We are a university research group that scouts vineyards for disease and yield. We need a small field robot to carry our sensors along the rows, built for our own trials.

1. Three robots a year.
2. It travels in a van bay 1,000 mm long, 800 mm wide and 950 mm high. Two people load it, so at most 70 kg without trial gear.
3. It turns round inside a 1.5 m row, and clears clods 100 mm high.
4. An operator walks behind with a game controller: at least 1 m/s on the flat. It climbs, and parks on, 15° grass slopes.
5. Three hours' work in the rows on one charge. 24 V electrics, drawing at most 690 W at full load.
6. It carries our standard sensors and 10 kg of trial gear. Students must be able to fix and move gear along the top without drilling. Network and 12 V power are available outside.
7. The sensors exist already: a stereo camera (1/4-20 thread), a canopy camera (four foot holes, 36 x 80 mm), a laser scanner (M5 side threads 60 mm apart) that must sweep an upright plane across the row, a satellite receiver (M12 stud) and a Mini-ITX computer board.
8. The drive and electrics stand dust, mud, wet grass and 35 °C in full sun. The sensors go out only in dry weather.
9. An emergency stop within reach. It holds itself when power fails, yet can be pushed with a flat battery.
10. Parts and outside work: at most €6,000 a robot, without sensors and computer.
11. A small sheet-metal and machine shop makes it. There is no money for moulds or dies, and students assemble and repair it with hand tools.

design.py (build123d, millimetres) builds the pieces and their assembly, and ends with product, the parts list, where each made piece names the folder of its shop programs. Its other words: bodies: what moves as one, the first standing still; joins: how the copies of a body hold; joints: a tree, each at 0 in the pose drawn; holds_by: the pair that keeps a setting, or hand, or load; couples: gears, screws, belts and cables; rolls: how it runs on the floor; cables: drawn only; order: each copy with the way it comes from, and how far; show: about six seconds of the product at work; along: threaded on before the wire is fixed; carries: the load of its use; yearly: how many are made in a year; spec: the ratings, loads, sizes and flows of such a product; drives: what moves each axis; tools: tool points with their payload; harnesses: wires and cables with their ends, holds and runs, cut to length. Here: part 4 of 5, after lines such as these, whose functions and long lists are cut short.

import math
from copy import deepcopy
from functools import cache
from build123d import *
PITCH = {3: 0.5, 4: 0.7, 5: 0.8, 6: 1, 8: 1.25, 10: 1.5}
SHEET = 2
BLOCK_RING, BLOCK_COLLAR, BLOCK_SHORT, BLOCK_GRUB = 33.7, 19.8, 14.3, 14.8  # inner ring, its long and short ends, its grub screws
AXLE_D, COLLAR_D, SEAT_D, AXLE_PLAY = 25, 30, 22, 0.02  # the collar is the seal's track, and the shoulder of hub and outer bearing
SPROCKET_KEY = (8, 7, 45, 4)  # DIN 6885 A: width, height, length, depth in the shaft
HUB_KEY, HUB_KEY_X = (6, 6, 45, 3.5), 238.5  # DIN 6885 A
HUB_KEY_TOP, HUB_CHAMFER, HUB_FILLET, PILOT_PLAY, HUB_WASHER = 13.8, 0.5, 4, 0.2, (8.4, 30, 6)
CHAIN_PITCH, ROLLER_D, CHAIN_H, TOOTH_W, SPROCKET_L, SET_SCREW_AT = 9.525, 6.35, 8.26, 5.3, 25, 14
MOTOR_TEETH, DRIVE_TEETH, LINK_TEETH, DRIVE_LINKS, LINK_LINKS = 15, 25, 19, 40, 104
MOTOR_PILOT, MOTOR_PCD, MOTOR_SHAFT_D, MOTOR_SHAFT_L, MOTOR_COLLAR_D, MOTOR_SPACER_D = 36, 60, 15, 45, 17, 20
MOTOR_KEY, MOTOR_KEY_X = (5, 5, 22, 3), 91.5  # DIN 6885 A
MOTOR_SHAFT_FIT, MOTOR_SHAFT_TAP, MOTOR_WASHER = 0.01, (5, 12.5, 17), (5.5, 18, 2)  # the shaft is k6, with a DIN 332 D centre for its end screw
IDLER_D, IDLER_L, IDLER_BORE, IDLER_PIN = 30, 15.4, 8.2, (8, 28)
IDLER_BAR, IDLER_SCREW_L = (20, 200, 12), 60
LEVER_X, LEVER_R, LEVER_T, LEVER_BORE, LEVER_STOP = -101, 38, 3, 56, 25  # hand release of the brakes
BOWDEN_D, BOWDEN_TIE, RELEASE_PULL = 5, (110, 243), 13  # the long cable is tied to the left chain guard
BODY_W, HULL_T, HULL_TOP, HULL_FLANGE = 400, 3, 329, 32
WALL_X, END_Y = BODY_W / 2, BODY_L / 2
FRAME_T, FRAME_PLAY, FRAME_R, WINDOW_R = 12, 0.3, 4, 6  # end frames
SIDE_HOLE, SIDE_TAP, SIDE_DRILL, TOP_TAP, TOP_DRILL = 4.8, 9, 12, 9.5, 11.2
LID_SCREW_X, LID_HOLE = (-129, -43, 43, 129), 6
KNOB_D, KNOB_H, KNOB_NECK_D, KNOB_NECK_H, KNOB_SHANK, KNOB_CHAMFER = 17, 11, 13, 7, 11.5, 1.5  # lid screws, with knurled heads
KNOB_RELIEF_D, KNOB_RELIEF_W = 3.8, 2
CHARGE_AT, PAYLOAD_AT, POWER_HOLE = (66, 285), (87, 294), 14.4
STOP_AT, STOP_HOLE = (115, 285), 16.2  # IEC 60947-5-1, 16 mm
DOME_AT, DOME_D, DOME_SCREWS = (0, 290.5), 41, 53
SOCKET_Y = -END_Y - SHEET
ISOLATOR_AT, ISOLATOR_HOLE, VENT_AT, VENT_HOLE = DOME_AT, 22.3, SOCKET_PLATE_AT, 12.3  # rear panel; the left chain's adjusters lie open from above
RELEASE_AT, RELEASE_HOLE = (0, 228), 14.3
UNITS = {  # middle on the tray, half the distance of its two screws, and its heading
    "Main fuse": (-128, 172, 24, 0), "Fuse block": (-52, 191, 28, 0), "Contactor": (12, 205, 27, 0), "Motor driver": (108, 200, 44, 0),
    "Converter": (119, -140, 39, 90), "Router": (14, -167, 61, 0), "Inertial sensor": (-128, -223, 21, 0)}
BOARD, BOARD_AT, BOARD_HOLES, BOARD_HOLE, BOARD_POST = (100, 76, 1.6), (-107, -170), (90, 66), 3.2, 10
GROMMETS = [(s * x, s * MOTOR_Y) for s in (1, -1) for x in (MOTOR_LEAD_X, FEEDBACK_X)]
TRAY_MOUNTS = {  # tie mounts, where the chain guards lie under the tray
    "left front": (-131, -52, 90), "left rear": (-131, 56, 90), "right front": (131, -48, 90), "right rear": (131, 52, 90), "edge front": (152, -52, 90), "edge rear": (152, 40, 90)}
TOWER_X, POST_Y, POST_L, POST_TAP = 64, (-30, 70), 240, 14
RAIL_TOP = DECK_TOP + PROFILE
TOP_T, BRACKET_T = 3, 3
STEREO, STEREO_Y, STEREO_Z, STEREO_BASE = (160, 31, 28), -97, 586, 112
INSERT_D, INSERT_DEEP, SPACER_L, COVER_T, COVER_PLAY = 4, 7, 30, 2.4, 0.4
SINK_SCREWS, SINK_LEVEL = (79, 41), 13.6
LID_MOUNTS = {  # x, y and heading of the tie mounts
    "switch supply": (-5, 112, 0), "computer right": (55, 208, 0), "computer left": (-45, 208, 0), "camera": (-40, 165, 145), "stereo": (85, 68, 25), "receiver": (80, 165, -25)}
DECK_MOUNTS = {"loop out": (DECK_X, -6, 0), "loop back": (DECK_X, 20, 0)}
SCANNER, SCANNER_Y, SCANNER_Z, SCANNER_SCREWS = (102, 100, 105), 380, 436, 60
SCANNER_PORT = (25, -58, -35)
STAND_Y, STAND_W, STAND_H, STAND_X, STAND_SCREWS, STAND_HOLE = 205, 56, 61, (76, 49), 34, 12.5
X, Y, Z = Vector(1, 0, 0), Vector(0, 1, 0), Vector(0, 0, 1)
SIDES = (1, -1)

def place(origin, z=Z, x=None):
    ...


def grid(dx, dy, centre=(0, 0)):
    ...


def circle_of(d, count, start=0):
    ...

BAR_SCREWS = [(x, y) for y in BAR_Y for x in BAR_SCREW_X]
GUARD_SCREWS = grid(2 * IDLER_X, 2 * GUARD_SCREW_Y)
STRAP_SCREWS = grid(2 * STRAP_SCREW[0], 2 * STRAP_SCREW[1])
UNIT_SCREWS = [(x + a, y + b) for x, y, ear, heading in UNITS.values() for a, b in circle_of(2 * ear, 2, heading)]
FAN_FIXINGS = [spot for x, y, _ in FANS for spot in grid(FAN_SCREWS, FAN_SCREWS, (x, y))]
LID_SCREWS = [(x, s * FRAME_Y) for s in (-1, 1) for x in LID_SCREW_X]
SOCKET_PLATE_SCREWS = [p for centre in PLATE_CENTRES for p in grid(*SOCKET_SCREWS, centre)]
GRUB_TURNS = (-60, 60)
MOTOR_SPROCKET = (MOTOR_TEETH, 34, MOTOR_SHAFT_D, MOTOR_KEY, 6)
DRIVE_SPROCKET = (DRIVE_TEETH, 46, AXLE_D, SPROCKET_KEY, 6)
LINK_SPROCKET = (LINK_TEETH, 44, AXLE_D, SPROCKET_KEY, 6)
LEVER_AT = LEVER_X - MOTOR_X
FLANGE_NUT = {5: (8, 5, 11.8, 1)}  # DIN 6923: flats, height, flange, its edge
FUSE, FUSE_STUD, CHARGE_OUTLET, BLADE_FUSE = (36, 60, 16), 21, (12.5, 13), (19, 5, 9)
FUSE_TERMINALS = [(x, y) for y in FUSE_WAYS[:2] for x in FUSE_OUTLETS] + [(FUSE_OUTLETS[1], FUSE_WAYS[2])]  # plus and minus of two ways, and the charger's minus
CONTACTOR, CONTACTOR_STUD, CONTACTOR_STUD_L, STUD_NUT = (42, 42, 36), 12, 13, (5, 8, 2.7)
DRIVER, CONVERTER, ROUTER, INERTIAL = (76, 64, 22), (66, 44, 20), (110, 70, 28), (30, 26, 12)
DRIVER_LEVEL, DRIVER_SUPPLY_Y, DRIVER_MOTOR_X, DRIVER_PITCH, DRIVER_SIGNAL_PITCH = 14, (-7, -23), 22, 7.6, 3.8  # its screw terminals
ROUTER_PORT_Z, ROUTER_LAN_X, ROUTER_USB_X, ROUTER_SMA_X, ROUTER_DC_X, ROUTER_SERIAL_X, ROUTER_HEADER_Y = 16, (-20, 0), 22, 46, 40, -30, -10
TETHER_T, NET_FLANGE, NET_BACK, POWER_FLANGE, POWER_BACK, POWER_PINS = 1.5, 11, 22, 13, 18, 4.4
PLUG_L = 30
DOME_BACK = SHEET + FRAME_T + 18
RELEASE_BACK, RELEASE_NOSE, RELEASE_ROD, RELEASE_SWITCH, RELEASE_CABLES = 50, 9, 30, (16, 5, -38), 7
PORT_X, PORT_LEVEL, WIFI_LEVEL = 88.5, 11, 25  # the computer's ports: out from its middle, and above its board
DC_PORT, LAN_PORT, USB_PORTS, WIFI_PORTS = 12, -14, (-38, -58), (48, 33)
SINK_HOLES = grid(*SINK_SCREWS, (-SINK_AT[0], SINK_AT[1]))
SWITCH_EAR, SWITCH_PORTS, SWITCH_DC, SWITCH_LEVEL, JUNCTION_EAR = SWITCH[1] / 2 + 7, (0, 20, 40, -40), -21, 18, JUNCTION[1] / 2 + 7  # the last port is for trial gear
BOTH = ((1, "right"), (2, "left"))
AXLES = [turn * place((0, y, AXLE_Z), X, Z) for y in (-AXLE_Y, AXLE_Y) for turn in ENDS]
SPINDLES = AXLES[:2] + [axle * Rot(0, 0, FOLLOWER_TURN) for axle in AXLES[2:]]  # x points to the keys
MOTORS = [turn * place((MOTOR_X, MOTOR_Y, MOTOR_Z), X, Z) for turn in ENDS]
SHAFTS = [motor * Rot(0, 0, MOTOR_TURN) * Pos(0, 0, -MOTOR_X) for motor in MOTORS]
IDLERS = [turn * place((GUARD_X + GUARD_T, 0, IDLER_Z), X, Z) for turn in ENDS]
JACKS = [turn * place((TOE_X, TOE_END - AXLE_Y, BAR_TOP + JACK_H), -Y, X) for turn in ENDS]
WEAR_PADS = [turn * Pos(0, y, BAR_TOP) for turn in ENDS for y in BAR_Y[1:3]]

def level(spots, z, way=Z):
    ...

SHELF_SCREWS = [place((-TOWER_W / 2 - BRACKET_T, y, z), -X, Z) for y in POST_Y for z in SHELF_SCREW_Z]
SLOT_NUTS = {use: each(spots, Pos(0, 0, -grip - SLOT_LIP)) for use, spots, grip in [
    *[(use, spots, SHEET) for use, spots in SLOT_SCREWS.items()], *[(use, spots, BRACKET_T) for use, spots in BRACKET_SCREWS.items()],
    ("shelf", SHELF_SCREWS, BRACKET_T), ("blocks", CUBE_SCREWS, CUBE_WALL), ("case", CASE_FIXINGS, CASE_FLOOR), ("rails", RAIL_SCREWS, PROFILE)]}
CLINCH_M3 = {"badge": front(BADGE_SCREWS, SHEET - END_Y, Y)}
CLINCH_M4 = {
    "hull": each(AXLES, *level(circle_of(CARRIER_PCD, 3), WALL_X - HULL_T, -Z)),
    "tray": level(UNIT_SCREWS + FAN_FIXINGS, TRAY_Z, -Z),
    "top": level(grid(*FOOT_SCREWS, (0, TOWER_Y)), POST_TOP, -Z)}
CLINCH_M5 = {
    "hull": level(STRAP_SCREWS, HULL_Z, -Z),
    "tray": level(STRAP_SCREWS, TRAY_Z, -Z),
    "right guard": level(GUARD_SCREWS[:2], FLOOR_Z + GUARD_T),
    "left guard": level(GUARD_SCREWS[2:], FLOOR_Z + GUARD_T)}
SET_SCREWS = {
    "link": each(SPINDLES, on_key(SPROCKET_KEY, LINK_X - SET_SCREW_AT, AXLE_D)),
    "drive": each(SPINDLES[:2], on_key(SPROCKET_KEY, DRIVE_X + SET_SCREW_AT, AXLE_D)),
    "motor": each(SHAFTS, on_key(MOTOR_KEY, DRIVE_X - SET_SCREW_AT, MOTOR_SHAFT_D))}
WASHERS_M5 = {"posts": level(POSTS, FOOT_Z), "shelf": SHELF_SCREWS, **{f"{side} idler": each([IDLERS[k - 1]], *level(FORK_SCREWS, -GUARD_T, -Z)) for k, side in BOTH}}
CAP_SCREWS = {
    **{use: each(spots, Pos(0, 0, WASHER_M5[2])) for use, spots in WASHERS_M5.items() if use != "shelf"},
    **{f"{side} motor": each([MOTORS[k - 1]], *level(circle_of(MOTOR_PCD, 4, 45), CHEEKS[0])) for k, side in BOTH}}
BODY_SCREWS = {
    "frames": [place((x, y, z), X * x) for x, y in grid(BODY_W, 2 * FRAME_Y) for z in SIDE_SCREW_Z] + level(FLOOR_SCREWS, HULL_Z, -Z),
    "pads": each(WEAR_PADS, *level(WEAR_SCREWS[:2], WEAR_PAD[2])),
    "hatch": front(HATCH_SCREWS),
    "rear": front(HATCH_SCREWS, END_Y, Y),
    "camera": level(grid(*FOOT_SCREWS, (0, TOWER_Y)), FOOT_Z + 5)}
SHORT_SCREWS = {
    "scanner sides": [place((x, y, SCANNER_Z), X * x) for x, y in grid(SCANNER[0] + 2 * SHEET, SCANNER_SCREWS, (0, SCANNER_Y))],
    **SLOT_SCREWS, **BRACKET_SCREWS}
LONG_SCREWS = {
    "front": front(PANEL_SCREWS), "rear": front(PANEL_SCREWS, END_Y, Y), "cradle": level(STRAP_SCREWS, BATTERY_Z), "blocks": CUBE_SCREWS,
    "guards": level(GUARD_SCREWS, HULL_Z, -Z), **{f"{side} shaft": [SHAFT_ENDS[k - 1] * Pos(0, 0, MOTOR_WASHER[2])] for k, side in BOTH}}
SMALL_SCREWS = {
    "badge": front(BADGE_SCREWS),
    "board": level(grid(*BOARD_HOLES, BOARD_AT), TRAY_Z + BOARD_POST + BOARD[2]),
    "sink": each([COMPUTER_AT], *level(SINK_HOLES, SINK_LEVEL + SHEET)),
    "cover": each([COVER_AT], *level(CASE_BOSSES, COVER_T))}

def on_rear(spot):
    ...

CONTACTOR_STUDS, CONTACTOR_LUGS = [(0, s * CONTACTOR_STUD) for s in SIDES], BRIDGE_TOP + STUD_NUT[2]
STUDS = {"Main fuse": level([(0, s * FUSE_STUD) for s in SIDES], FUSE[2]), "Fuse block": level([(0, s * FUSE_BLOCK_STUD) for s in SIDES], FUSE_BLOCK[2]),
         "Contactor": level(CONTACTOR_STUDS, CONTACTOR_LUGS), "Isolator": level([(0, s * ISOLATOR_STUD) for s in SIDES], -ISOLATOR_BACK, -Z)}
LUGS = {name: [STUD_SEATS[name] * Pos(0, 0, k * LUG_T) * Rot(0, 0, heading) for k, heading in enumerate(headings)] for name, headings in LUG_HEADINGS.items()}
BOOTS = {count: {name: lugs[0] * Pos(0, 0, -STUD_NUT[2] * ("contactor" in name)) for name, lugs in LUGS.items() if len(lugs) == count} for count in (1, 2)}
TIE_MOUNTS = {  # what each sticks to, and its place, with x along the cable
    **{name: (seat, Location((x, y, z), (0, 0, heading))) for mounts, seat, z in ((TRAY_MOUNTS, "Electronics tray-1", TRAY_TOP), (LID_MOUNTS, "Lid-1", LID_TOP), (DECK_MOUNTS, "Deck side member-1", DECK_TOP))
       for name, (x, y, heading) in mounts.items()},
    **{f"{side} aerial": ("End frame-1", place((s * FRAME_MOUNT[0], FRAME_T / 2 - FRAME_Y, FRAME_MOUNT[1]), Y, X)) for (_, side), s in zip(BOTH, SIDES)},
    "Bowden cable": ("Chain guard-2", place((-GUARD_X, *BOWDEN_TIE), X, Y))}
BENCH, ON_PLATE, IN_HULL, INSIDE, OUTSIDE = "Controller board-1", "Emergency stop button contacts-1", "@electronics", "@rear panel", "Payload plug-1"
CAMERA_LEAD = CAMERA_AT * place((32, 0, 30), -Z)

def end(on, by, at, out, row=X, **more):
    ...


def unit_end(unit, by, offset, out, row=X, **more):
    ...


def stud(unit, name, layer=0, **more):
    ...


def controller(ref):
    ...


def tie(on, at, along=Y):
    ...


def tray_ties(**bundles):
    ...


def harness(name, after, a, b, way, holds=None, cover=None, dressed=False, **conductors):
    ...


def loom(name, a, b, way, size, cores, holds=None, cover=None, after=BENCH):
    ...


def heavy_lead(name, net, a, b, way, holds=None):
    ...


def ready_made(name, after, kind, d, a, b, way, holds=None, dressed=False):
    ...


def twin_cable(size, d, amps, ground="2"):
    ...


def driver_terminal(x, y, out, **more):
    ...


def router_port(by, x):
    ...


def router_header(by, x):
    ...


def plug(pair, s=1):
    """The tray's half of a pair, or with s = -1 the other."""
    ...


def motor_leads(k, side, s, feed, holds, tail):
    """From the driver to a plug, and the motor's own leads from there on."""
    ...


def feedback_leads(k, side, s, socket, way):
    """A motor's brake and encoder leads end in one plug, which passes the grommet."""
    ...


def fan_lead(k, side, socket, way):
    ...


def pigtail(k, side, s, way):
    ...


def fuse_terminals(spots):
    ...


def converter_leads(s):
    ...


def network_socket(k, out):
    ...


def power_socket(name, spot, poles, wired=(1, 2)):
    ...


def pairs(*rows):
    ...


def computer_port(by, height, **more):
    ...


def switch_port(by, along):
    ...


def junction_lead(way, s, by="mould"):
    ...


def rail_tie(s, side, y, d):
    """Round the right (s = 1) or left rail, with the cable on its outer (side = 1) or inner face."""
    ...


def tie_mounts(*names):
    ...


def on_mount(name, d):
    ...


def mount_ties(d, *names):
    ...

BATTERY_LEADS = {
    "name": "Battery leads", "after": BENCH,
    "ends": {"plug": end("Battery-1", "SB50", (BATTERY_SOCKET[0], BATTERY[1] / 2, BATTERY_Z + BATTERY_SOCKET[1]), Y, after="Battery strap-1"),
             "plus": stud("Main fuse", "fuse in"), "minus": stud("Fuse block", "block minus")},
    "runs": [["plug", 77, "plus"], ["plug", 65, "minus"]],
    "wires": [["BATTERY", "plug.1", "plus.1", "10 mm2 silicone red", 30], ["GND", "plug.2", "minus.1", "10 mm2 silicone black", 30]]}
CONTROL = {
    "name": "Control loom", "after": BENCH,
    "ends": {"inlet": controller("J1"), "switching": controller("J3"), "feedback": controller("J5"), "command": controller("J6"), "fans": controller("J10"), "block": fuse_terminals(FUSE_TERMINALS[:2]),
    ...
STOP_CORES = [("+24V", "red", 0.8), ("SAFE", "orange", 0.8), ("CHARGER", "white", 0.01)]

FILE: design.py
BUTTON = {
    "name": "Button loom", "after": ON_PLATE,
    "ends": {"plug": plug("stop", -1), "button": end("Emergency stop button contacts-1", "spade 2.8", (STOP_AT[0], SOCKET_Y + 28, STOP_AT[1]), Y, pitch=8.8),
             "charge": power_socket("Charge", CHARGE_AT, 3, wired=[3])},
    "runs": [{"via": ["plug", 65, "button"], "cover": "twisted"}, ["plug", 130, (122, -230, 272), (68, -236, 280), "charge"]],
    "wires": [[net, f"plug.{pin}", to, f"AWG22 {colour}", amps] for pin, (to, (net, colour, amps)) in enumerate(zip(("button.1", "button.2", "charge.3"), STOP_CORES), 1)]}
SUPPLY = {
    "name": "Supply loom", "after": BENCH,
    "ends": {"block": fuse_terminals(FUSE_TERMINALS[2:]), "charge": unit_end("Main fuse", "ferrule", (*CHARGE_OUTLET, FUSE[2]), Z), "router": router_header("JST VH 2", ROUTER_DC_X),
             "input": converter_leads(-1), "output": converter_leads(1), "panel": plug("panel")},
    "holds": {"rise": {"at": (-22, 156, 308), "along": (1, -1, 0)}, **tray_ties(supply=5, branch=5, corner=5, inner=4.8), **mount_ties(5, "edge rear", "edge front")},
    "runs": [["block", 60, "rise"], ["charge", 120, (-84, 184, 312), "rise"],
             {"via": ["rise", 85, "supply", 72, (80, 134, 264), "branch", 112, (98, 80, 268), (131, 74, 282), "edge rear", 93, (157, 0, 269), "edge front", 90, "corner"], "cover": "braid"},
             ["edge front", 80, (126, -86, 268), "input"], ["output", 75, (142, -92, 276), "corner"], ["output", 85, (116, -92, 286), "inner", 105, (62, -152, 308), "router"], ["corner", 29, "panel"]],
    "wires": [*pairs(("+24V converter", "block", 1, "input", 1, "AWG18", 3.4), ("+12V", "output", 3, "panel", 3, "AWG18", 5.7), ("+12V", "output", 1, "router", 1, "AWG18", 0.5)),
              ["+24V charge", "charge.1", "panel.1", "AWG18 red", 5], ["GND", "block.3", "panel.2", "AWG18 black", 5]]}
PANEL = {
    "name": "Panel loom", "after": ON_PLATE,
    "ends": {"plug": plug("panel", -1), "charge": power_socket("Charge", CHARGE_AT, 3), "payload": power_socket("Payload", PAYLOAD_AT, 2)},
    "runs": [{"via": ["plug", 150, (80, -228, 292), "charge"], "cover": "twisted"}, {"via": ["plug", 125, (132, -250, 300), (104, -266, 300), "payload"], "cover": "twisted"}],
    "wires": pairs(("+24V charge", "plug", 1, "charge", 1, "AWG18", 5), ("+12V", "plug", 3, "payload", 1, "AWG18", 5.7))}

HARNESSES = [
    heavy_lead("Isolator feed", "FUSED", stud("Main fuse", "fuse out"), stud("Isolator", "isolator in", after=INSIDE), [41, "isolator", 93], tray_ties(isolator=6.5)),
    heavy_lead("Fuse block feed", "MAIN", stud("Isolator", "isolator out", after=INSIDE), stud("Fuse block", "block plus", 1), [70]),
    heavy_lead("Contactor feed", "MAIN", stud("Fuse block", "block plus"), stud("Contactor", "contactor in"), [54, (-20, 226, 296)]),
    heavy_lead("Driver plus lead", "DRIVE", stud("Contactor", "contactor out"), driver_terminal(-DRIVER[0] / 2, DRIVER_SUPPLY_Y[0], -X), [60]),
    heavy_lead("Driver minus lead", "GND", stud("Fuse block", "block minus", 1), driver_terminal(-DRIVER[0] / 2, DRIVER_SUPPLY_Y[1], -X), [115]),
    BATTERY_LEADS, CONTROL, SUPPLY, PANEL, BUTTON,
    *motor_leads(1, "Right", 1, [114, (135, 110, 272), "right rear", 101, "right front", 53, "drive", 23], {**mount_ties(9, "right rear", "right front"), **tray_ties(drive=9)}, [100, (24, -110, 292)]),
    *motor_leads(2, "Left", -1, [39], {}, [100, (4, 128, 298)]),
    feedback_leads(1, "Right", 1, controller("J4"), [130, (-112, -156, 310)]), feedback_leads(2, "Left", -1, plug("left feedback", -1), [60]),
    fan_lead(1, "Right", controller("J9"), [60, (-52, -148, 290)]), fan_lead(2, "Left", plug("left fan", -1), [35]),
    loom("Stop lead", controller("J2"), plug("stop"), [75, (-54, -212, 284), "nose", 90.5, "cheek", 27], "AWG22", STOP_CORES, tray_ties(nose=4, cheek=4), "braid"),
    loom("Release lead", plug("release", -1), end("Brake release-1", "lead", (RELEASE_AT[0] + RELEASE_SWITCH[0], END_Y + RELEASE_SWITCH[2], RELEASE_AT[1] + RELEASE_SWITCH[1]), Z, pitch=4),
         [80, (44, 256, 266)], "AWG24", [("SAFE", "orange", 0.17), ("ARMED", "yellow", 0.17)], cover="twisted", after=INSIDE),
    loom("Router serial lead", controller("J7"), router_header("JST XH 4", ROUTER_SERIAL_X), [85, (-40, -182, 312)], "AWG24",
         [("GND", "black", 0.01), ("LINK_TX", "white", 0.01), ("LINK_RX", "green", 0.01)], cover="twisted"),
    loom("Inertial sensor lead", controller("J8"), unit_end("Inertial sensor", "JST XH 5", (0, 0, INERTIAL[2]), Z), [65, (-132, -212, 304)], "AWG26",
         [("GND", "black", 0.02), ("+5V", "red", 0.02), ("IMU_INT", "white", 0.01), ("SDA", "blue", 0.01), ("SCL", "yellow", 0.01)], cover="braid"),
    *[ready_made(f"Patch lead {k}", INSIDE, "grey Cat6 cable", 4.5, router_port("RJ45", x), network_socket(k, Y), [length]) for k, x, length in zip((1, 2), ROUTER_LAN_X, (140, 125))],
    ready_made("Dome camera lead", INSIDE, "black USB cable", 3.5, router_port("USB-A", ROUTER_USB_X), end("Dome camera-1", "lead", (0, DOME_BACK - END_Y, DOME_AT[1]), Y), [70]),
    pigtail(1, "Right", 1, [130, (80, -236, 274), (104, -242, 268), (116, -268, 262), "right aerial", 70]),
    pigtail(2, "Left", -1, [146, (-60, -258, 268), "left aerial", 70]),

    # "dressed" leads on the deck are not bent to shape: they stand in their bows by their own spring and the set of their coil
    ready_made("Switch lead", OUTSIDE, "white Cat6 cable", 4.5, network_socket(1, -Y), switch_port("RJ45", SWITCH_PORTS[0]),
               [375, (-98, -362, 296), (-58, -368, 302), (-28, -338, 318), (-30, -312, 354), (-22, -275, 378), (-25, -215, 372), "front", 147, "rear", 200, (-42, 85, 352), (-62, 135, 345), (-100, 156, 362)],
               {"front": rail_tie(-1, -1, -110, 4.5), "rear": rail_tie(-1, -1, 35, 4.5)}, dressed=True),
    ready_made("Scanner data lead", OUTSIDE, "turquoise Cat6 cable", 5.5, network_socket(2, -Y), end("Laser scanner-1", "M12 4", Vector(0, SCANNER_Y, SCANNER_Z) + SCANNER_PORT, -Y),
               [510, (-48, -358, 292), (-9, -352, 326), (33, -338, 361), (92, -318, 418), (116, -265, 427), (60, -228, 392), (34, -175, 372), "front", 207, "rear", 165, (35, 205, 385)],
               {"front": rail_tie(1, -1, -80, 5.5), "rear": rail_tie(1, -1, 125, 5.5)}, dressed=True),
    harness("Payload lead", OUTSIDE, end("Payload socket-1", "M12 power 2", (PAYLOAD_AT[0], SOCKET_Y - PLUG_L, PAYLOAD_AT[1]), -Y, drawn="Payload plug-1"), junction_lead(1, -1),
            [335, (90, -356, 318), (95, -350, 365), (93, -312, 412), (92, -240, 400), "rail", 145], {"rail": rail_tie(1, 1, -150, 5.5)}, cables=twin_cable(0.75, 5.5, 5.7)),
    harness("Computer supply lead", OUTSIDE, junction_lead(2, 1), computer_port("barrel", DC_PORT, exit=(0, -0.6, -0.8)), [170, (114, 76, 390), (104, 72, 460)], cables=twin_cable(0.75, 4, 1.5)),
    harness("Switch supply lead", OUTSIDE, junction_lead(0, 1), switch_port("barrel", SWITCH_DC), [150, (78, 100, 348), "switch supply", 155, (-64, 116, 345)], mount_ties(4, "switch supply"), cables=twin_cable(0.75, 4, 1.4)),
    {"name": "Scanner supply lead", "after": OUTSIDE, "cables": twin_cable(0.5, 5, 0.9, "3"),
     "ends": {"a": junction_lead(1, 1, "M8 4"), "b": end("Laser scanner-1", "mould", (-SCANNER[0] / 2, SCANNER_Y + 20, SCANNER_Z + 36), -X, Y)},
     "holds": {"right": rail_tie(1, 1, 165, 5), "left": rail_tie(-1, 1, 322, 10)},
     "runs": [["a", 95, "right", 290, (80, 230, 369), (64, 266, 388), (0, 276, 384), (-60, 280, 388), "left"], {"via": ["left", 180, (-86, 385, 395), (-86, 400, 445), "b"], "cover": "grey conduit 7"}]},
    ready_made("Computer lead", OUTSIDE, "black Cat6 cable", 4.5, computer_port("RJ45", LAN_PORT), switch_port("RJ45", SWITCH_PORTS[2]),
               [250, (138, 125, 462), (128, 185, 385), "computer right", 102, "computer left", 110], mount_ties(4.5, "computer right", "computer left")),
    ready_made("Canopy camera lead", OUTSIDE, "blue Cat6 cable", 5, end("Camera housing-1", "lead", CAMERA_LEAD.position, CAMERA_LEAD.z_axis.direction, Y), switch_port("RJ45", SWITCH_PORTS[1]),
               [415, (33, 8, 674), (22, -20, 654), (2, -38, 638), (-10, -52, 612), (-29, -50, 565), (-14, -30, 525), (15, -12, 490), "post", 250, (35, 15, 385), (-5, 100, 356), "camera", 120],
               {"post": tie("Tower post-1", (TOWER_X, POST_Y[0] + 12.5, 430), Z), **mount_ties(5, "camera")}),
    ready_made("Stereo camera lead", OUTSIDE, "black USB cable", 3.5, end("Stereo camera-1", "lead", (-32, STEREO_Y + STEREO[1], STEREO_Z), Y), computer_port("USB-A", USB_PORTS[0]),
               [668, (-30, -47, 565), (-12, -47, 542), (-9, -48, 490), (-10, -50, 413), (-5, -51, 384), (14, -52, 369), (34, -54, 387), (21, -56, 409), (-12, -57, 413), (-50, -59, 426), (-62, -61, 452), (-40, -63, 471),
                (-20, -64, 452), (-12, -64, 413), (0, -45, 368), "stereo", 199, (125, 84, 346), (164, 96, 400), (148, 101, 448)], mount_ties(3.5, "stereo"), dressed=True),  # a strap gathers the spare length into a hank
    ready_made("Receiver lead", OUTSIDE, "white USB cable", 3.5, end("Satellite receiver-1", "lead", (0, STAND_Y, RAIL_TOP + STAND_H + BRACKET_T - 12), -Z), computer_port("USB-A", USB_PORTS[1]),
               [148, (10, 198, 365), "receiver", 232, (128, 132, 356), (143, 70, 368), (143, 14, 368), "loop out", 202, (215, -6, 372), (242, -2, 385), (255, 4, 408), (238, 10, 426), (217, 16, 410), (210, 20, 380),
                "loop back", 160, (153, 34, 380), (146, 62, 400), (152, 90, 426)], mount_ties(3.5, "receiver", "loop out", "loop back"), dressed=True),
]


def bowden(k, side, s):
    """From the release handle, under the tray, to a brake's lever. The long one is tied to the left guard, above the chain."""
    lever = (MOTORS[k - 1] * Pos(LEVER_R, 0, LEVER_AT)).position
    start = Vector(RELEASE_AT[0] - s * RELEASE_CABLES / 2, END_Y - RELEASE_BACK, RELEASE_AT[1])
    tied = [["body", on_mount("Bowden cable", BOWDEN_D).position, -Y]] * (s > 0)
    return {"d": BOWDEN_D, "finish": "black plastic", "through": [["release handle", start + Y * (RELEASE_BACK - RELEASE_ROD), -Y], ["body", start, -Y], *tied, ["body", lever + Y * (LEVER_STOP + 8), -Y], [f"{side} brake lever", lever + Y * 4, -Y]]}


BOWDEN_CABLES = [bowden(k, side, s) for (k, side), s in zip(BOTH, SIDES)]


# ---------------------------------------------------------------- Pieces, joins and order of assembly

GREY, WHITE, BRIGHT, BLACK, STAINLESS = "#8b949b paint", "#f4f5f2 paint", "aluminium", "black plastic", "stainless steel"
SHEET_METAL, BAR_METAL, PROFILE_METAL = "aluminium 5052-H32", "aluminium 6061-T6", "aluminium 6063-T6"
WHEEL = "pneumatic wheel 145/70-6, tubeless lugged tyre on a steel rim, 3 holes on 80"
PILLOW_BLOCK = "pillow block bearing unit UCP205 with two M6 grub screws, shaft 25"
OUTBOARD_BEARING = "sealed deep groove ball bearing 6002-2RS, 15 x 32 x 9"  # pressed on the shaft and clamped, and free to float in its H7 seat
GEARMOTOR = "planetary gear motor 24 V 250 W, brushed with suppression capacitors, gearbox 30:1, 100 rpm, 19 N m, shaft 15 k6 tapped M5, with 0.6 N m spring brake, its release lever, encoder and 10 k thermistor"

NET_SOCKET = "sealed RJ45 bulkhead coupler IP68 with nut and tethered cap"
CHARGE_SOCKET, PAYLOAD_SOCKET = (f"sealed circular panel socket IP68, {poles} poles, 13 A, with nut and tethered cap" for poles in (3, 2))  # neither takes the other's plug
STOP_BUTTON = "sealed emergency stop button IP65, 16 mm, flat 30 mm head, twist release, 1 NC, 24 V 3 A"
DOME_CAMERA = "USB dome camera 5 V 1 W"
ISOLATOR = "battery isolator switch 100 A with key and panel seal"
CANOPY_CAMERA = "outdoor network bullet camera, PoE 6 W, with sun hood and friction-clamped pan and tilt foot"
STEREO_CAMERA = "stereo depth camera, USB 3, 2 W"
COMPUTER = "embedded GPU computer board, Mini-ITX, 12 V 15 W, with heat sink and fan"
LASER = "2D laser scanner, 270 degrees, 20 m, 12 V 10 W"
RECEIVER = "GNSS receiver dome, USB, stud mount"
SMA_JACK = "RP-SMA bulkhead jack with pigtail and panel seal"
AXIAL_FAN = "axial fan 60 x 60 x 25, 24 V, 38 m3/h"
VENT = "membrane vent plug M12"
RELEASE = "twist-lock pull control with T handle, panel seal, twin Bowden cables and a 1 A switch, with leads, that opens when it is pulled"
USES = {"Screw M3x6": SMALL_SCREWS, "Screw M4x10, thread lock": BODY_SCREWS, "Screw M5x8, thread lock": SHORT_SCREWS, "Screw M5x10, thread lock": LONG_SCREWS,
        "Set screw, thread lock": SET_SCREWS, "Cap screw M5x16, thread lock": CAP_SCREWS, "Washer M5": WASHERS_M5, "Hammer nut": SLOT_NUTS, "Clinch nut M3": CLINCH_M3, "Clinch nut M4": CLINCH_M4, "Clinch nut M5": CLINCH_M5}
M3X6, M4X10, M5X8, M5X10, SET_SCREW, M5X16 = list(USES)[:6]


def thread(d, spot, depth, male=False, pitch=None):
    return {"male": male, "d": d, "pitch": pitch or PITCH[d], "from": spot.position, "to": (spot * Pos(0, 0, -depth)).position}


def made(name, material, finish, **more):
    return {name: {"folder": name.lower().replace(" ", "_"), "material": material, "finish": finish, **more}}


def bought(what, material, finish, grams, *threads, **more):
    return {"bought": what, "material": material, "finish": finish, "grams": grams, **({"threads": list(threads)} if threads else {}), **more}


def standard(what):
    return {"bought": what, "material": "stainless steel 304", "finish": STAINLESS}


def nut_thread(d, high, pitch):
    return thread(d, Pos(0, 0, high), high, pitch=pitch)


def flange_nut(d, grams):
    return bought(f"serrated flange nut M{d}, class 8, zinc plated, DIN 6923", "steel, class 8", "zinc steel", grams, nut_thread(d, FLANGE_NUT[d][1], PITCH[d]))


def stud_threads(unit):
    return [thread(5, spot * Pos(0, 0, 9), 9, True) for spot in STUDS[unit]]


def sprocket(size, grams):
    teeth, hub, bore, key, screw = size
    return bought(f"sprocket 06B-1, {teeth} teeth, bore {bore}, keyway {key[0]}, set screw M{screw}", "steel C45", "steel", grams, thread(screw, place((hub / 2, 0, SET_SCREW_AT), X), (hub - bore) / 2 - 3))


def parallel_key(key, grams):
    return bought("parallel key DIN6885 A {} x {} x {}, steel C45".format(*key), "steel C45", "bright steel", grams)


POWER_THREADS = thread(14, Pos(0, 0, -1), 10, True, 1), thread(11, Pos(0, 0, POWER_FLANGE), 8, True, 1)
PIECES = {
    **made("Hull", SHEET_METAL, WHITE),
    **made("End frame", BAR_METAL, BRIGHT, threads=[thread(5, place((x, HULL_TOP, 0), Y), TOP_TAP) for x in LID_SCREW_X]),
    **made("Front hatch", SHEET_METAL, GREY),
    **made("Connector panel", SHEET_METAL, GREY),
    **made("Rear panel", SHEET_METAL, GREY),
    **made("Data plate", SHEET_METAL, GREY),
    **made("Power plate", SHEET_METAL, GREY),
    **made("Lid", SHEET_METAL, WHITE),
    **made("Lid gasket", "foam", "black rubber"),
    **made("Lid screw", "stainless steel 303", STAINLESS, threads=[thread(5, Pos(0, 0, -KNOB_RELIEF_W), KNOB_SHANK - KNOB_RELIEF_W, True)]),
    **made("Floor stiffener", BAR_METAL, BRIGHT),
    **made("Wear pad", "acetal (POM)", "white plastic"),
    **made("Axle", "stainless steel 420", STAINLESS),
    **made("Axle spacer", BAR_METAL, BRIGHT),
    **made("Axle sleeve", BAR_METAL, BRIGHT),
    **made("Hub", BAR_METAL, BRIGHT),
    **made("Seal carrier", BAR_METAL, BRIGHT),
    **made("Motor mount", BAR_METAL, BRIGHT),
    **made("Motor spacer", BAR_METAL, BRIGHT),
    **made("Chain guard", SHEET_METAL, BRIGHT),
    **made("Idler roller", "acetal (POM)", "white plastic"),
    **made("Idler fork", BAR_METAL, BRIGHT),
    **made("Idler bar", BAR_METAL, BRIGHT),
    **made("Battery cradle", SHEET_METAL, BRIGHT),
    **made("Battery strap", SHEET_METAL, BRIGHT),
    **made("Battery pad", "foam", "black rubber"),
    **made("Electronics tray", SHEET_METAL, BRIGHT),
    **made("Controller board", "FR4", "green plastic"),
    **made("Deck cross member", PROFILE_METAL, BRIGHT),
    **made("Deck side member", PROFILE_METAL, BRIGHT),
    **made("Payload rail", PROFILE_METAL, BRIGHT),
    **made("Tower post", PROFILE_METAL, BRIGHT),
    **made("Corner strap", SHEET_METAL, GREY),
    **made("Mirrored corner strap", SHEET_METAL, GREY),
    **made("Corner block", BAR_METAL, "black anodised"),
    **made("Top plate", SHEET_METAL, BRIGHT),
    **made("Side shelf", SHEET_METAL, BRIGHT),
    **made("Camera ledge", SHEET_METAL, BRIGHT),
    **made("Camera riser", "ASA", "#23262e plastic"),
    **made("Computer case", "ASA", "#55308a plastic"),
    **made("Computer cover", "ASA", "#55308a plastic"),
    **made("Scanner angle", SHEET_METAL, BRIGHT),
    **made("Scanner bumper", SHEET_METAL, BRIGHT),
    **made("Receiver stand", SHEET_METAL, BRIGHT),

    "Tyre": bought(WHEEL, "rubber", "black rubber", 1600),
    "Rim": bought(WHEEL, "mild steel", "#b9bec2 paint", 700),
    "Tyre valve": bought(WHEEL, "rubber", "black rubber", 12),
    "Pillow block housing": bought(PILLOW_BLOCK, "cast iron", "green paint", 610),
    "Pillow block outer ring": bought(PILLOW_BLOCK, "bearing steel 100Cr6 with rubber seals", "bright steel", 105),
    "Pillow block inner ring": bought(PILLOW_BLOCK, "bearing steel 100Cr6", "bright steel", 86,
                                      *[thread(6, Rot(0, 0, turn) * place((BLOCK_RING / 2, 0, -BLOCK_GRUB), X), (BLOCK_RING - AXLE_D) / 2) for turn in GRUB_TURNS]),
    "Pillow block grub screw": bought(PILLOW_BLOCK, "steel", "blackened steel", 1, thread(6, Location(), 6, True)),
    "Shaft seal": bought("rotary shaft seal 30 x 47 x 7, type AS, nbr, stainless spring", "rubber", "black rubber", 15.8),
    "Axle circlip": bought("shaft circlip DIN 471 25 x 1.2, groove 23.9 x 1.3", "spring steel", "blackened steel", 1.8),
    "Outboard bearing inner ring": bought(OUTBOARD_BEARING, "bearing steel 100Cr6", "bright steel", 15),
    "Outboard bearing outer ring": bought(OUTBOARD_BEARING, "bearing steel 100Cr6 with rubber seals", "bright steel", 15),
    "Sprocket key": parallel_key(SPROCKET_KEY, 19),
    "Hub key": parallel_key(HUB_KEY, 12.3),
    "Motor key": parallel_key(MOTOR_KEY, 4.1),
    "Link sprocket": sprocket(LINK_SPROCKET, 230),
    "Drive sprocket": sprocket(DRIVE_SPROCKET, 325),
    "Motor sprocket": sprocket(MOTOR_SPROCKET, 160),
    "Drive chain": bought(f"roller chain 06B-1, simplex, {DRIVE_LINKS} pitches", "steel", "grey steel", 156),
    "Link chain": bought(f"roller chain 06B-1, simplex, {LINK_LINKS} pitches", "steel", "grey steel", 406),
    "Gearhead": bought(GEARMOTOR, "steel", "grey steel", 1000, *[thread(5, spot, 10) for spot in level(circle_of(MOTOR_PCD, 4, 45), 0)]),
    "Motor": bought(GEARMOTOR, "steel", "black paint", 1650),
    "Motor brake": bought(GEARMOTOR, "steel", "zinc steel", 300),
    "Brake lever": bought(GEARMOTOR, "steel", "zinc steel", 20),
    "Motor encoder": bought(GEARMOTOR, "PA6", BLACK, 25),
    "Motor shaft": bought(GEARMOTOR, "steel", "bright steel", 90, thread(MOTOR_SHAFT_TAP[0], Pos(0, 0, MOTOR_SHAFT_L), MOTOR_SHAFT_TAP[1])),
    "Battery": bought("lithium iron phosphate battery pack 25.6 V 30 Ah with 80 A protection board (BMS), thermistor and SB50 socket", "ABS", "#2f5fa8 plastic", 6600),
    "Grommet": bought("push-in cable grommet, rubber, hole 30, bore 24, groove 2", "rubber", "black rubber", 3),
    "Tie mount": bought("self-adhesive cable tie mount 19 x 19", "PA6", BLACK, 0.8),
    "Main fuse": bought("MIDI fuse 40 A 32 V in holder, M5 studs, with a 7.5 A blade fuse way", "PA6", BLACK, 55, *stud_threads("Main fuse")),
    "Fuse block": bought("blade fuse block with negative bus, 2 ways: 3 A, 7.5 A", "PA6", BLACK, 80, *stud_threads("Fuse block")),
    "Contactor": bought("DC contactor 100 A, coil 24 V 4 W on 4.8 mm tabs", "PA6", BLACK, 130, *[thread(5, spot, CONTACTOR_STUD_L, True) for spot in level(CONTACTOR_STUDS, CONTACTOR[2] + CONTACTOR_STUD_L)]),
    "Bypass diode": bought("Schottky diode 60 V 15 A, surge 275 A, sleeved, on M5 ring lugs", "PVC", BLACK, 5),
    "Precharge resistor": bought("precharge resistor 68 ohm 15 W, ceramic, on M5 ring lugs", "ceramic", "white plastic", 14),
    "Motor driver": bought("regenerative dual DC motor driver 24 V, 2 x 32 A, serial, current limit set to 26 A", "aluminium", "black anodised", 150),
    "Fan frame": bought(AXIAL_FAN, "PA6", BLACK, 37.7),
    "Fan rotor": bought(AXIAL_FAN, "PA6", BLACK, 26),
    "Fan guard": bought("wire finger guard for a 60 mm fan", "mild steel", "nickel", 9),
    "Terminal boot": bought("push-on insulating boot for an M5 stud terminal, one 10 mm2 lug", "silicone", "black rubber", 1.5),
    "Twin terminal boot": bought("push-on insulating boot for an M5 stud terminal, two 10 mm2 lugs at right angles", "silicone", "black rubber", 1.7),
    "Converter": bought("DC-DC converter 24 V to 12 V, 8 A", "aluminium", BRIGHT, 120),
    "Router": bought("Wi-Fi router 12 V 5 W with 2 LAN, USB, serial port and 2 external aerial sockets", "ABS", "white plastic", 140),
    "Inertial sensor": bought("9-axis inertial sensor module, I2C, 5 V", "ABS", "orange plastic", 15),
    "Network socket": bought(NET_SOCKET, "PA6", "#3a3234 plastic", 22, thread(27, Pos(0, 0, -1), 14, True, 1.5)),
    "Network socket nut": bought(NET_SOCKET, "PA6", BLACK, 3, nut_thread(27, 6, 1.5)),
    "Cap on short tether": bought(NET_SOCKET, "rubber EPDM", "black rubber", 8),
    "Cap on long tether": bought(NET_SOCKET, "rubber EPDM", "black rubber", 9),
    "Charge socket": bought(CHARGE_SOCKET, "PA6", BLACK, 8, *POWER_THREADS),
    "Payload socket": bought(PAYLOAD_SOCKET, "PA6", BLACK, 8, *POWER_THREADS),
    "Charge socket nut": bought(CHARGE_SOCKET, "PA6", BLACK, 1, nut_thread(14, 4, 1)),
    "Payload socket nut": bought(PAYLOAD_SOCKET, "PA6", BLACK, 1, nut_thread(14, 4, 1)),
    "Charge socket cap": bought(CHARGE_SOCKET, "PA6", "#3d62a8 plastic", 3, thread(11, Pos(0, 0, POWER_FLANGE), 8, pitch=1)),
    "Payload socket cap": bought(PAYLOAD_SOCKET, "silicone", "#3d62a8 plastic", 3),
    "Payload plug": bought("sealed circular cable plug IP68, 2 poles, 13 A", "PA6", "#2b3a55 plastic", 10, thread(11, Pos(0, 0, POWER_FLANGE), 8, pitch=1)),
    "Emergency stop button body": bought(STOP_BUTTON, "pa6", BLACK, 5, thread(16, Pos(0, 0, -0.5), 9, True, 1)),
    "Emergency stop button head": bought(STOP_BUTTON, "pa6", "red plastic", 6),
    "Emergency stop button nut": bought(STOP_BUTTON, "pa6", "grey plastic", 1.5, nut_thread(16, 4, 1)),
    "Emergency stop button contacts": bought(STOP_BUTTON, "pa6", "grey plastic", 5),
    "Dome camera": bought(DOME_CAMERA, "aluminium", "black paint", 70, *[thread(3, spot, 9) for spot in level(grid(DOME_SCREWS, DOME_SCREWS), -SHEET - FRAME_T)]),
    "Dome window": bought(DOME_CAMERA, "PC", "#24262a plastic", 5),
    "Isolator": bought(ISOLATOR, "PA6", BLACK, 80, thread(22, Pos(0, 0, 10), 11, True, 1.5), *stud_threads("Isolator")),
    "Isolator nut": bought(ISOLATOR, "PA6", BLACK, 3, nut_thread(22, 5, 1.5)),
    "Isolator key": bought(ISOLATOR, "PA6", "red plastic", 6),
    "Brake release": bought(RELEASE, "zinc", "zinc steel", 70, thread(14, Pos(0, 0, RELEASE_NOSE), RELEASE_NOSE + 1, True, 1)),
    "Brake release nut": bought(RELEASE, "stainless steel 304", STAINLESS, 6, nut_thread(14, 5, 1)),
    "Brake release handle": bought(RELEASE, "steel", "yellow plastic", 25),
    "Vent": bought(VENT, "PA6", BLACK, 2, thread(12, Location(), 10, True, 1.5)),
    "Vent nut": bought(VENT, "PA6", BLACK, 1, nut_thread(12, 5, 1.5)),
    "Aerial jack": bought(SMA_JACK, "stainless steel 303", STAINLESS, 5, thread(6.35, Pos(0, 0, 12), 12, True, 0.7)),
    "Aerial jack nut": bought(SMA_JACK, "stainless steel 303", STAINLESS, 0.6, nut_thread(6.35, 2, 0.7)),
    "Rod aerial": bought("Wi-Fi rod antenna 5 dBi, RP-SMA", "ASA", "white plastic", 20, nut_thread(6.35, 8, 0.7)),
    "Stereo camera": bought(STEREO_CAMERA, "aluminium", BRIGHT, 145, thread(6.35, place((0, -STEREO[2] / 2, -STEREO[1] / 2), -Y), 8, pitch=1.27)),
    "Stereo camera window": bought(STEREO_CAMERA, "PC", BLACK, 14),
    "Tripod screw": bought("button head screw 1/4-20 x 3/4", "stainless steel 304", STAINLESS, 6, thread(6.35, Location(), 19, True, 1.27)),
    "Computer": bought(COMPUTER, "FR4", "#1d2a22 plastic", 260, *[thread(6.35, place((-PORT_X - 7, y, WIFI_LEVEL), -X), 7, True, 0.7) for y in WIFI_PORTS],
                       *[thread(3, spot, 6) for spot in level(SINK_HOLES, SINK_LEVEL)]),
    "Computer heat sink": bought(COMPUTER, "aluminium", "black anodised", 90),
    "Case spacer": bought("hexagon standoff M3 x 30, male-female, 5.5 across flats, brass", "brass", "nickel", 6, thread(3, Location(), 6, True), thread(3, Pos(0, 0, SPACER_L), 8)),
    "Upper computer aerial": bought("hinged Wi-Fi antenna 2 dBi, RP-SMA, set square", "ASA", BLACK, 10, nut_thread(6.35, 8, 0.7)),
    "Lower computer aerial": bought("hinged Wi-Fi antenna 2 dBi, RP-SMA, set aslant", "ASA", BLACK, 10, nut_thread(6.35, 8, 0.7)),
    "Network switch": bought("Ethernet switch, 4 ports, 3 of them with PoE, 12 V 10 W", "aluminium", "#2c2e33 paint", 145),
    "Junction box": bought("potted power splitter box 12 V 10 A, one lead in, two leads and two M8 sockets out, each behind a resettable 3 A fuse", "aluminium A380", "#c9c9c4 paint", 170),
    "Laser scanner": bought(LASER, "aluminium", "#a9adaf paint", 900, *[thread(5, place((x, y, 0), X * x), 8) for x, y in grid(SCANNER[0], SCANNER_SCREWS)]),
    "Laser scanner window": bought(LASER, "PC", "#33353b plastic", 200),
    "Satellite receiver": bought(RECEIVER, "ASA", BLACK, 110, thread(12, Location(), 12, True, 1.5)),
    "Receiver nut": bought(RECEIVER, "PA6", BLACK, 1, nut_thread(12, 5, 1.5)),
    "Camera foot": bought(CANOPY_CAMERA, "aluminium A380", "#8f8d8b paint", 90),
    "Camera neck": bought(CANOPY_CAMERA, "aluminium A380", "#8f8d8b paint", 60),
    "Camera housing": bought(CANOPY_CAMERA, "aluminium A380", "#bdbfbb paint", 360),
    "Camera back": bought(CANOPY_CAMERA, "aluminium A380", "#bdbfbb paint", 140),
    "Camera hood": bought(CANOPY_CAMERA, "ASA", "#bdc2bd plastic", 60),
    "Camera lens": bought(CANOPY_CAMERA, "PC", "#2a2b33 plastic", 60),
    "Camera latch": bought(CANOPY_CAMERA, "ASA", "#454a4f plastic", 4),
    "Camera gland": bought(CANOPY_CAMERA, "ASA", "#35343a plastic", 12),
    "Camera back screw": bought(CANOPY_CAMERA, "stainless steel 304", "blackened steel", 2),

    "Block bolt, thread lock": {"bought": "ISO4762 M10x30"},
    "Block washer": {"bought": "ISO7089 M10"},
    "Mount washer": {"bought": "ISO7089 M8"},
    "Toe bolt": {"bought": "ISO4762 M8x35"},
    "Heel bolt": {"bought": "ISO4762 M8x45"},
    "Jack screw": {"bought": "ISO4017 M6x20"},
    "Jack lock nut": {"bought": "ISO4035 M6"},
    "Idler pin": {"bought": "ISO2338 {}x{}".format(*IDLER_PIN)},
    "Idler screw": {"bought": f"ISO4017 M8x{IDLER_SCREW_L}"},
    "Idler lock nut": {"bought": "ISO4032 M8"},
    "Case spring washer": {"bought": "DIN137 M5"},
    "Terminal nut": flange_nut(5, 2.1),
    "Contactor stud nut": {"bought": "ISO4035 M5", "material": "brass", "finish": "brass"},
    SET_SCREW: {"bought": "ISO4026 M6x6"},
    "Lid spacer": bought("aluminium round spacer M5 x 2, plain, outside 8", "aluminium", BRIGHT, 0.15),
    "Hub washer": bought("shaft end washer {} x {} x {}".format(*HUB_WASHER), "stainless steel 304", STAINLESS, 31),
    "Motor shaft washer": bought("large washer DIN 440 R, {} x {} x {}".format(*MOTOR_WASHER), "mild steel", "zinc steel", 3.6),
    "Hub screw, thread lock": standard("ISO4762 M8x20"),
    "Wheel screw, thread lock": standard("ISO4762 M8x16"),
    "Wheel washer": standard("ISO7089 M8"),
    "Carrier screw, thread lock": standard("ISO7380 M4x16"),
    "Carrier washer": standard("ISO7089 M4"),
    "Washer M5": standard("ISO7089 M5"),
    M3X6: standard("ISO7380 M3x6"),
    "Socket plate screw": standard("ISO7380 M3x10"),
    "Dome screw": standard("ISO7380 M3x20"),
    M4X10: standard("ISO7380 M4x10"),
    "Unit screw": standard("ISO7380 M4x8"),
    "Fan screw": standard("ISO7380 M4x35"),
    M5X8: standard("ISO7380 M5x8"),
    M5X10: standard("ISO7380 M5x10"),
    "Case screw": standard("ISO7380 M5x10"),  # no thread lock here: it cracks ASA
    "Rail washer": bought("thick washer DIN 7349, 6.4 x 17 x 3", "stainless steel 304", STAINLESS, 4.6),
    "Rail screw, thread lock": standard("ISO4762 M5x30"),
    "Shelf screw, thread lock": standard("ISO4762 M5x10"),
    M5X16: standard("ISO4762 M5x16"),
    "Tray screw, thread lock": standard("ISO7380 M5x16"),
    "Stiffener screw, thread lock": standard("ISO7380 M6x16"),
    "Hammer nut": bought("hammer nut for profile 20, slot 6, M5, steel", "mild steel", "zinc steel", 1, thread(5, Pos(0, 0, 1.3), 4.4)),
    "Clinch nut M3": {"bought": "CLINCH M3"},
    "Clinch nut M4": {"bought": "CLINCH M4"},
    "Clinch nut M5": {"bought": "CLINCH M5"},
    "Board standoff": {"bought": f"STANDOFF M3x{BOARD_POST}"},
    "Case insert": {"bought": "INSERT M3x4"},
}


def copies(name, last=1, first=1):
    return [f"{name}-{k}" for k in range(first, last + 1)]


def nth(k, *names):
    return [f"{name}-{k}" for name in names]


def used(name, use):
    """The copies of a fastener that serve one use."""
    uses = USES[name]
    before = sum(len(uses[other]) for other in list(uses)[:list(uses).index(use)])
    return copies(name, before + len(uses[use]), before + 1)


def put(what, way=None, travel=40, **more):
    return {"put": [what] if isinstance(what, str) else what, **({"from": way, "travel": travel} if way is not None else {}), **more}


def fasten(names, spots, travel=30):
    """Steps that bring fasteners in along their own axes, one step for each direction."""
    ways = {}
    for name, spot in zip(names, spots):
        ways.setdefault(tuple(round(v, 4) + 0.0 for v in spot.z_axis.direction), []).append(name)
    return [put(group, way, travel) for way, group in ways.items()]


def drive_in(name, use, travel=20):
    return fasten(used(name, use), USES[name][use], travel)


def slot_nuts(use):
    """Each hammer nut drops into its slot and turns a quarter."""
    return [put(name, spot.z_axis.direction, 8, turn={"at": spot.position, "axis": spot.z_axis.direction, "angle": 90}) for name, spot in zip(used("Hammer nut", use), SLOT_NUTS[use])]


def bearing(k):
    return nth(k, "Pillow block housing", "Pillow block outer ring", "Pillow block inner ring") + copies("Pillow block grub screw", 2 * k, 2 * k - 1)


def inner_hub(k):
    return f"Drive sprocket-{k}" if k < 3 else f"Axle sleeve-{k - 2}"


def axle_set_screws(k):
    picks = [("link", k - 1)] + [("drive", k - 1)] * (k < 3)
    return [used(SET_SCREW, use)[j] for use, j in picks], [SET_SCREWS[use][j] for use, j in picks]


def axle_steps(k):
    """An axle is stacked up against its collar on the bench, brought in through the hull's open end and pushed out through the wall.
    Its seal centres it there, and a setting gauge holds it square to the wall while the blocks are bolted down in their slots."""
    out, end = AXLES[k - 1].z_axis.direction, Y * math.copysign(1, AXLES[k - 1].position.Y)
    bench = [put(f"Axle-{k}"), put(bearing(2 * k), -out, 160), put(f"Axle spacer-{k}", -out, 125), put(f"Sprocket key-{k}", SPINDLES[k - 1].x_axis.direction, 10),
             put(f"Link sprocket-{k}", -out, 120), put(inner_hub(k), -out, 95), put(f"Axle circlip-{k}", -out, 70),
             put(bearing(2 * k - 1), -out, 45), *fasten(*axle_set_screws(k), 12)]
    return [{"group": f"axle {k}", "steps": bench}, put(f"@axle {k}", path=[Z * 6, out * -67.7, Z * 6, end * 180]),
            {"group": f"seal {k}", "steps": [put(f"Seal carrier-{k}"), put(f"Shaft seal-{k}", out, 10)]}, put(f"@seal {k}", out, 70),
            *[put(copies(name, 3 * k, 3 * k - 2), out) for name in ("Carrier washer", "Carrier screw, thread lock")],
            *[put(copies(name, 4 * k, 4 * k - 3), Z, 210) for name in ("Block washer", "Block bolt, thread lock")]]


def drive_steps(k, side):
    out, key, nose = MOTORS[k - 1].z_axis.direction, SHAFTS[k - 1].x_axis.direction, JACKS[k - 1].z_axis.direction
    motor = [put(nth(k, "Gearhead", "Motor", "Motor brake", "Brake lever", "Motor encoder", "Motor shaft")), put(f"Motor key-{k}", key, 8)]
    drive = [put(f"Motor mount-{k}"), put(f"Motor sprocket-{k}", path=[out * 4.5, Z * 60]), {"group": f"{side} motor", "steps": motor}, put(f"@{side} motor", -out, 50), *drive_in(M5X16, f"{side} motor", 60),
             put(f"Motor spacer-{k}", out), put(nth(k, "Outboard bearing outer ring", "Outboard bearing inner ring"), out),  # drawn on by the shaft's thread, so that the gearhead takes no thrust
             put(f"Motor shaft washer-{k}", out), *drive_in(M5X10, f"{side} shaft"), put(used(SET_SCREW, "motor")[k - 1], key, 25),
             put(f"Jack lock nut-{k}", nose), put(f"Jack screw-{k}", nose)]
    return [{"group": f"{side} drive", "steps": drive}, put(f"@{side} drive", path=[nose * -106, Z * 200]), put([f"Mount washer-{k}", f"Mount washer-{k + 2}"], Z), put(nth(k, "Toe bolt", "Heel bolt"), Z, 60),
            put(f"Drive chain-{k}", in_place="wound")]  # laid on open and closed by its connecting link


def guard_steps(k, side):
    out = IDLERS[k - 1].z_axis.direction
    idler = [put(f"Idler fork-{k}"), put(f"Idler roller-{k}", -Z), put(f"Idler pin-{k}", -out)]
    guard = [put(f"Chain guard-{k}"), *drive_in("Clinch nut M5", f"{side} guard"), put(f"Idler bar-{k}", out), {"group": f"{side} idler", "steps": idler}, put(f"@{side} idler", out),
             *drive_in("Washer M5", f"{side} idler"), *drive_in(M5X16, f"{side} idler"), put(f"Idler lock nut-{k}", Z), put(f"Idler screw-{k}", Z)]
    return [{"group": f"{side} guard", "steps": guard}, put(f"@{side} guard", Z, 210), put(used(M5X10, "guards")[2 * k - 2:2 * k], -Z),
            put(f"Link chain-{k}", in_place="wound")]  # laid on open and closed by its connecting link


def wheel_steps(k):
    out = AXLES[k - 1].z_axis.direction
    return [put(f"Hub key-{k}", SPINDLES[k - 1].x_axis.direction, 10), put(f"Hub-{k}", out, 60), put(f"Hub washer-{k}", out), put(f"Hub screw, thread lock-{k}", out),
            put(nth(k, "Rim", "Tyre", "Tyre valve"), out, 70), *[put(copies(name, 3 * k, 3 * k - 2), out) for name in ("Wheel washer", "Wheel screw, thread lock")]]


CAMERA_HEAD = nth(1, "Camera housing", "Camera back", "Camera hood", "Camera lens", "Camera gland", "Camera back screw") + copies("Camera latch", 2)
ORDER = [
    put("Hull-1"), *drive_in("Clinch nut M4", "hull"), *drive_in("Clinch nut M5", "hull"),
    put(copies("Aerial jack", 2), -Z, 20), put(copies("Aerial jack nut", 2), Z, 20),
    put(copies("Floor stiffener", 2), path=[Z * 4, Y * -170]), put(copies("Floor stiffener", 4, 3), path=[Z * 4, Y * 170]), put(copies("Stiffener screw, thread lock", len(BAR_SCREWS)), -Z),
    put(copies("Wear pad", len(WEAR_PADS)), Z), *drive_in(M4X10, "pads"),
    *[step for k in (1, 2, 3, 4) for step in axle_steps(k)], *[step for steps in (drive_steps, guard_steps) for k, side in BOTH for step in steps(k, side)],
    put("End frame-1", -Y), put("End frame-2", Y), *drive_in(M4X10, "frames"), put(tie_mounts("Bowden cable"), X, 10), put(tie_mounts("right aerial", "left aerial"), Y, 10),
    put("Battery cradle-1", Z, 210), *drive_in(M5X10, "cradle"),
    {"group": "electronics", "steps": [
        put("Electronics tray-1"), *drive_in("Clinch nut M4", "tray"), *drive_in("Clinch nut M5", "tray"), put(copies("Board standoff", 4), -Z), put(copies("Grommet", len(GROMMETS)), Z, 10),
        put(tie_mounts(*TRAY_MOUNTS), Z), put(nth(1, *UNITS), Z), put(copies("Unit screw", len(UNIT_SCREWS)), Z),
        *[put(nth(k, "Fan frame", "Fan rotor"), Z) for k, _ in BOTH], put(copies("Fan guard", 2), Z), put(copies("Fan screw", len(FAN_FIXINGS)), Z),
        put("Precharge resistor-1", Z), put("Bypass diode-1", Z), put(copies("Contactor stud nut", 2), Z), put("Controller board-1", Z), *drive_in(M3X6, "board"),
        put(copies("Terminal nut", 6), Z), put(copies("Terminal boot", 4) + copies("Twin terminal boot", 2), Z)]},
    put("@electronics", Z, 100), put(copies("Tray screw, thread lock", len(GUARD_SCREWS)), Z),
    put(nth(1, "Dome camera", "Dome window"), path=[Y * 27, Z * 2.5, Y * 9, Z * 80]),
    {"group": "hatch", "steps": [put("Front hatch-1"), *drive_in("Clinch nut M3", "badge"), *drive_in(M3X6, "badge")]}, put("@hatch", -Y), *drive_in(M4X10, "hatch"),
    put("Connector panel-1", -Y, 50), *drive_in(M5X10, "front"), put(copies("Dome screw", 4), -Y),
    {"group": "data plate", "steps": [
        put("Data plate-1"), put(["Network socket-2", "Cap on long tether-1"], -Y), put(["Network socket-1", "Cap on short tether-1"], -Y), put(copies("Network socket nut", 2), Y)]},
    {"group": "power plate", "steps": [
        put("Power plate-1"), put(nth(1, "Payload socket", "Payload socket cap"), -Y), put(nth(1, "Charge socket", "Charge socket cap"), -Y), put(nth(1, "Payload socket nut", "Charge socket nut"), Y),
        put(nth(1, "Emergency stop button body", "Emergency stop button head"), -Y), put("Emergency stop button nut-1", Y), put("Emergency stop button contacts-1", Y)]},
    put("@data plate", -Y, 50), put("@power plate", -Y, 50), put(copies("Socket plate screw", len(SOCKET_PLATE_SCREWS)), -Y),
    {"group": "rear panel", "steps": [
        put("Rear panel-1"), put("Isolator-1", -Y), put("Isolator nut-1", Y), put("Vent-1", Y), put("Vent nut-1", -Y),
        put("Brake release-1", -Y), put("Brake release nut-1", Y), put("Brake release handle-1", Y, 45)]},
    put("@rear panel", Y, 60), *drive_in(M5X10, "rear"), *drive_in(M4X10, "rear"), *[put(pair, path=[Y * -15, Z * 70]) for pair in (copies("Terminal nut", 8, 7), copies("Terminal boot", 6, 5))],
    put("Battery-1", Z, 210), put("Battery pad-1", Z), put("Battery strap-1", Z, 80), put(copies("Lid screw", len(LID_SCREWS + STRAP_SCREWS), len(LID_SCREWS) + 1), Z, 80),
    *[step for k in (1, 2, 3, 4) for step in wheel_steps(k)],
    put("Lid gasket-1", Z), put(copies("Lid spacer", len(LID_SCREWS)), Z),
    {"group": "deck", "steps": [
        put("Deck cross member-1"), put(copies("Deck side member", 2), Y), put("Deck cross member-2", Y), *slot_nuts("corners"),
        put(nth(1, "Corner strap", "Mirrored corner strap"), Y, 60), put(nth(2, "Corner strap", "Mirrored corner strap"), -Y, 60), *drive_in(M5X8, "corners"),
        *slot_nuts("lid"), put("Lid-1", -Z), *drive_in(M5X8, "lid")]},
    put("@deck", Z), put(copies("Lid screw", len(LID_SCREWS)), Z), put(tie_mounts(*LID_MOUNTS, *DECK_MOUNTS), Z),
    *slot_nuts("rails"), put(copies("Payload rail", 2), Z), put(copies("Rail washer", 4), Z), put(copies("Rail screw, thread lock", 4), Z),
    put(copies("Tower post", 4), Z), *slot_nuts("blocks"), put(copies("Corner block", 2), -Y), put(copies("Corner block", 4, 3), Y), *drive_in(M5X10, "blocks", 35),
    {"group": "top plate", "steps": [put("Top plate-1"), *drive_in("Clinch nut M4", "top")]}, put("@top plate", Z), *drive_in("Washer M5", "posts"), *drive_in(M5X16, "posts"),
    *slot_nuts("shelf"), put("Side shelf-1", -X), *drive_in("Washer M5", "shelf"), put(copies("Shelf screw, thread lock", len(SHELF_SCREWS)), -X),
    *slot_nuts("ledge"), put("Camera ledge-1", -Y), *drive_in(M5X8, "ledge"), put("Camera riser-1", Z), put(nth(1, "Stereo camera", "Stereo camera window"), Z), put("Tripod screw-1", -Z),
    *slot_nuts("case"), {"group": "case", "steps": [put("Computer case-1"), put(copies("Case insert", 4), Y)]}, put("@case", Y), put(copies("Case spring washer", 4), Y, 50), put(copies("Case screw", 4), Y, 50),
    put("Computer-1", Y), put("Computer heat sink-1", Y), *drive_in(M3X6, "sink", 40), put(copies("Case spacer", 4), Y), put("Computer cover-1", Y), *drive_in(M3X6, "cover"),
    put("Lower computer aerial-1", X, 10), put("Upper computer aerial-1", X, 10),
    *slot_nuts("junction"), put("Junction box-1", Z, 50), *drive_in(M5X8, "junction"), *slot_nuts("switch"), put("Network switch-1", Z), *drive_in(M5X8, "switch"),
    {"group": "receiver", "steps": [put("Receiver stand-1"), put("Satellite receiver-1", Z), put("Receiver nut-1", -Z, 15)]}, *slot_nuts("stand"), put("@receiver", Z), *drive_in(M5X8, "stand"),
    *slot_nuts("scanner"), put(copies("Scanner angle", 2), Z), *drive_in(M5X8, "scanner"), put(nth(1, "Laser scanner", "Laser scanner window"), Z, 80), *drive_in(M5X8, "scanner sides"),
    *slot_nuts("bumper"), put("Scanner bumper-1", -Z), *drive_in(M5X8, "bumper"),
    put(nth(1, "Camera foot", "Camera neck"), Z), *drive_in(M4X10, "camera", 75), put(CAMERA_HEAD, Z),  # the head goes back into its tilt clamp
    put(copies("Rod aerial", 2), Z, 20), put("Payload plug-1", -Y, 20),
    put("Isolator key-1", Y, turn={"at": on_rear(ISOLATOR_AT).position, "axis": Y, "angle": 90}),  # last, as its quarter turn switches the robot on
]
# The compound that seals these faces also goes under the head of every screw through hull, panels and lid.
BEDDED = [("Front hatch-1", "End frame-1"), ("Connector panel-1", "End frame-1"), ("Dome camera-1", "End frame-1"), ("Rear panel-1", "End frame-2"),
          ("Data plate-1", "Connector panel-1"), ("Power plate-1", "Connector panel-1"), *[(carrier, "Hull-1") for carrier in copies("Seal carrier", 4)],
          *[(screw, "Lid-1") for screw in used(M5X8, "lid")]]

JOINS = [
    *[[nut, sheet, "press"] for name, use, sheet in (
        ("Clinch nut M4", "hull", "Hull-1"), ("Clinch nut M5", "hull", "Hull-1"), ("Clinch nut M4", "tray", "Electronics tray-1"), ("Clinch nut M4", "top", "Top plate-1"),
        ("Clinch nut M5", "tray", "Electronics tray-1"), ("Clinch nut M5", "right guard", "Chain guard-1"), ("Clinch nut M5", "left guard", "Chain guard-2"),
        ("Clinch nut M3", "badge", "Front hatch-1")) for nut in used(name, use)],
    *[[*nth(k, *pair), "press"] for k, _ in BOTH for pair in (("Idler pin", "Idler fork"), ("Outboard bearing inner ring", "Motor shaft"))],
    *[[*nth(k, "Axle circlip", "Axle"), "snap"] for k in (1, 2, 3, 4)],
    *[[post, "Electronics tray-1", "press"] for post in copies("Board standoff", 4)],
    *[[insert, "Computer case-1", "press"] for insert in copies("Case insert", 4)],  # knurled, and melted in with a hot tip
    *[[grommet, "Electronics tray-1", "snap"] for grommet in copies("Grommet", len(GROMMETS))],
    *[[f"Shaft seal-{k}", f"Seal carrier-{k}", "press"] for k in (1, 2, 3, 4)],
    *[[f"Tie mount-{k}", seat, "glue"] for k, (seat, _) in enumerate(TIE_MOUNTS.values(), 1)],
    *[[f"{boot}-{k}", f"Terminal nut-{list(LUGS).index(name) + 1}", "press"] for lugs, boot in ((1, "Terminal boot"), (2, "Twin terminal boot")) for k, name in enumerate(BOOTS[lugs], 1)],
    ["Lid gasket-1", "Hull-1", "glue"], ["Battery pad-1", "Battery-1", "glue"],  # self-adhesive foam
    *[[frame, "Hull-1", "glue"] for frame in copies("End frame", 2)],  # polyurethane adhesive sealant in the screwed seam
    *[[piece, seat, "glue"] for piece, seat in BEDDED],  # screwed down on non-setting gasket compound, so they come off again
]


def wheel_body(k):
    return [*nth(k, "Axle", "Axle spacer", "Axle circlip", "Sprocket key", "Hub key", "Link sprocket", "Hub", "Hub washer", "Hub screw, thread lock", "Rim", "Tyre", "Tyre valve"), inner_hub(k),
            *copies("Pillow block inner ring", 2 * k, 2 * k - 1), *copies("Pillow block grub screw", 4 * k, 4 * k - 3),
            *copies("Wheel washer", 3 * k, 3 * k - 2), *copies("Wheel screw, thread lock", 3 * k, 3 * k - 2), *axle_set_screws(k)[0]]


def spinning(name, spot, axis=X):
    return {"name": name, "type": "hinge", "on": "body", "moves": name, "at": spot.position, "axis": axis}


product = {
    "name": "Dassie vineyard field robot, a skid-steered outdoor research rover",
    "yearly": 3,
    "pieces": PIECES,
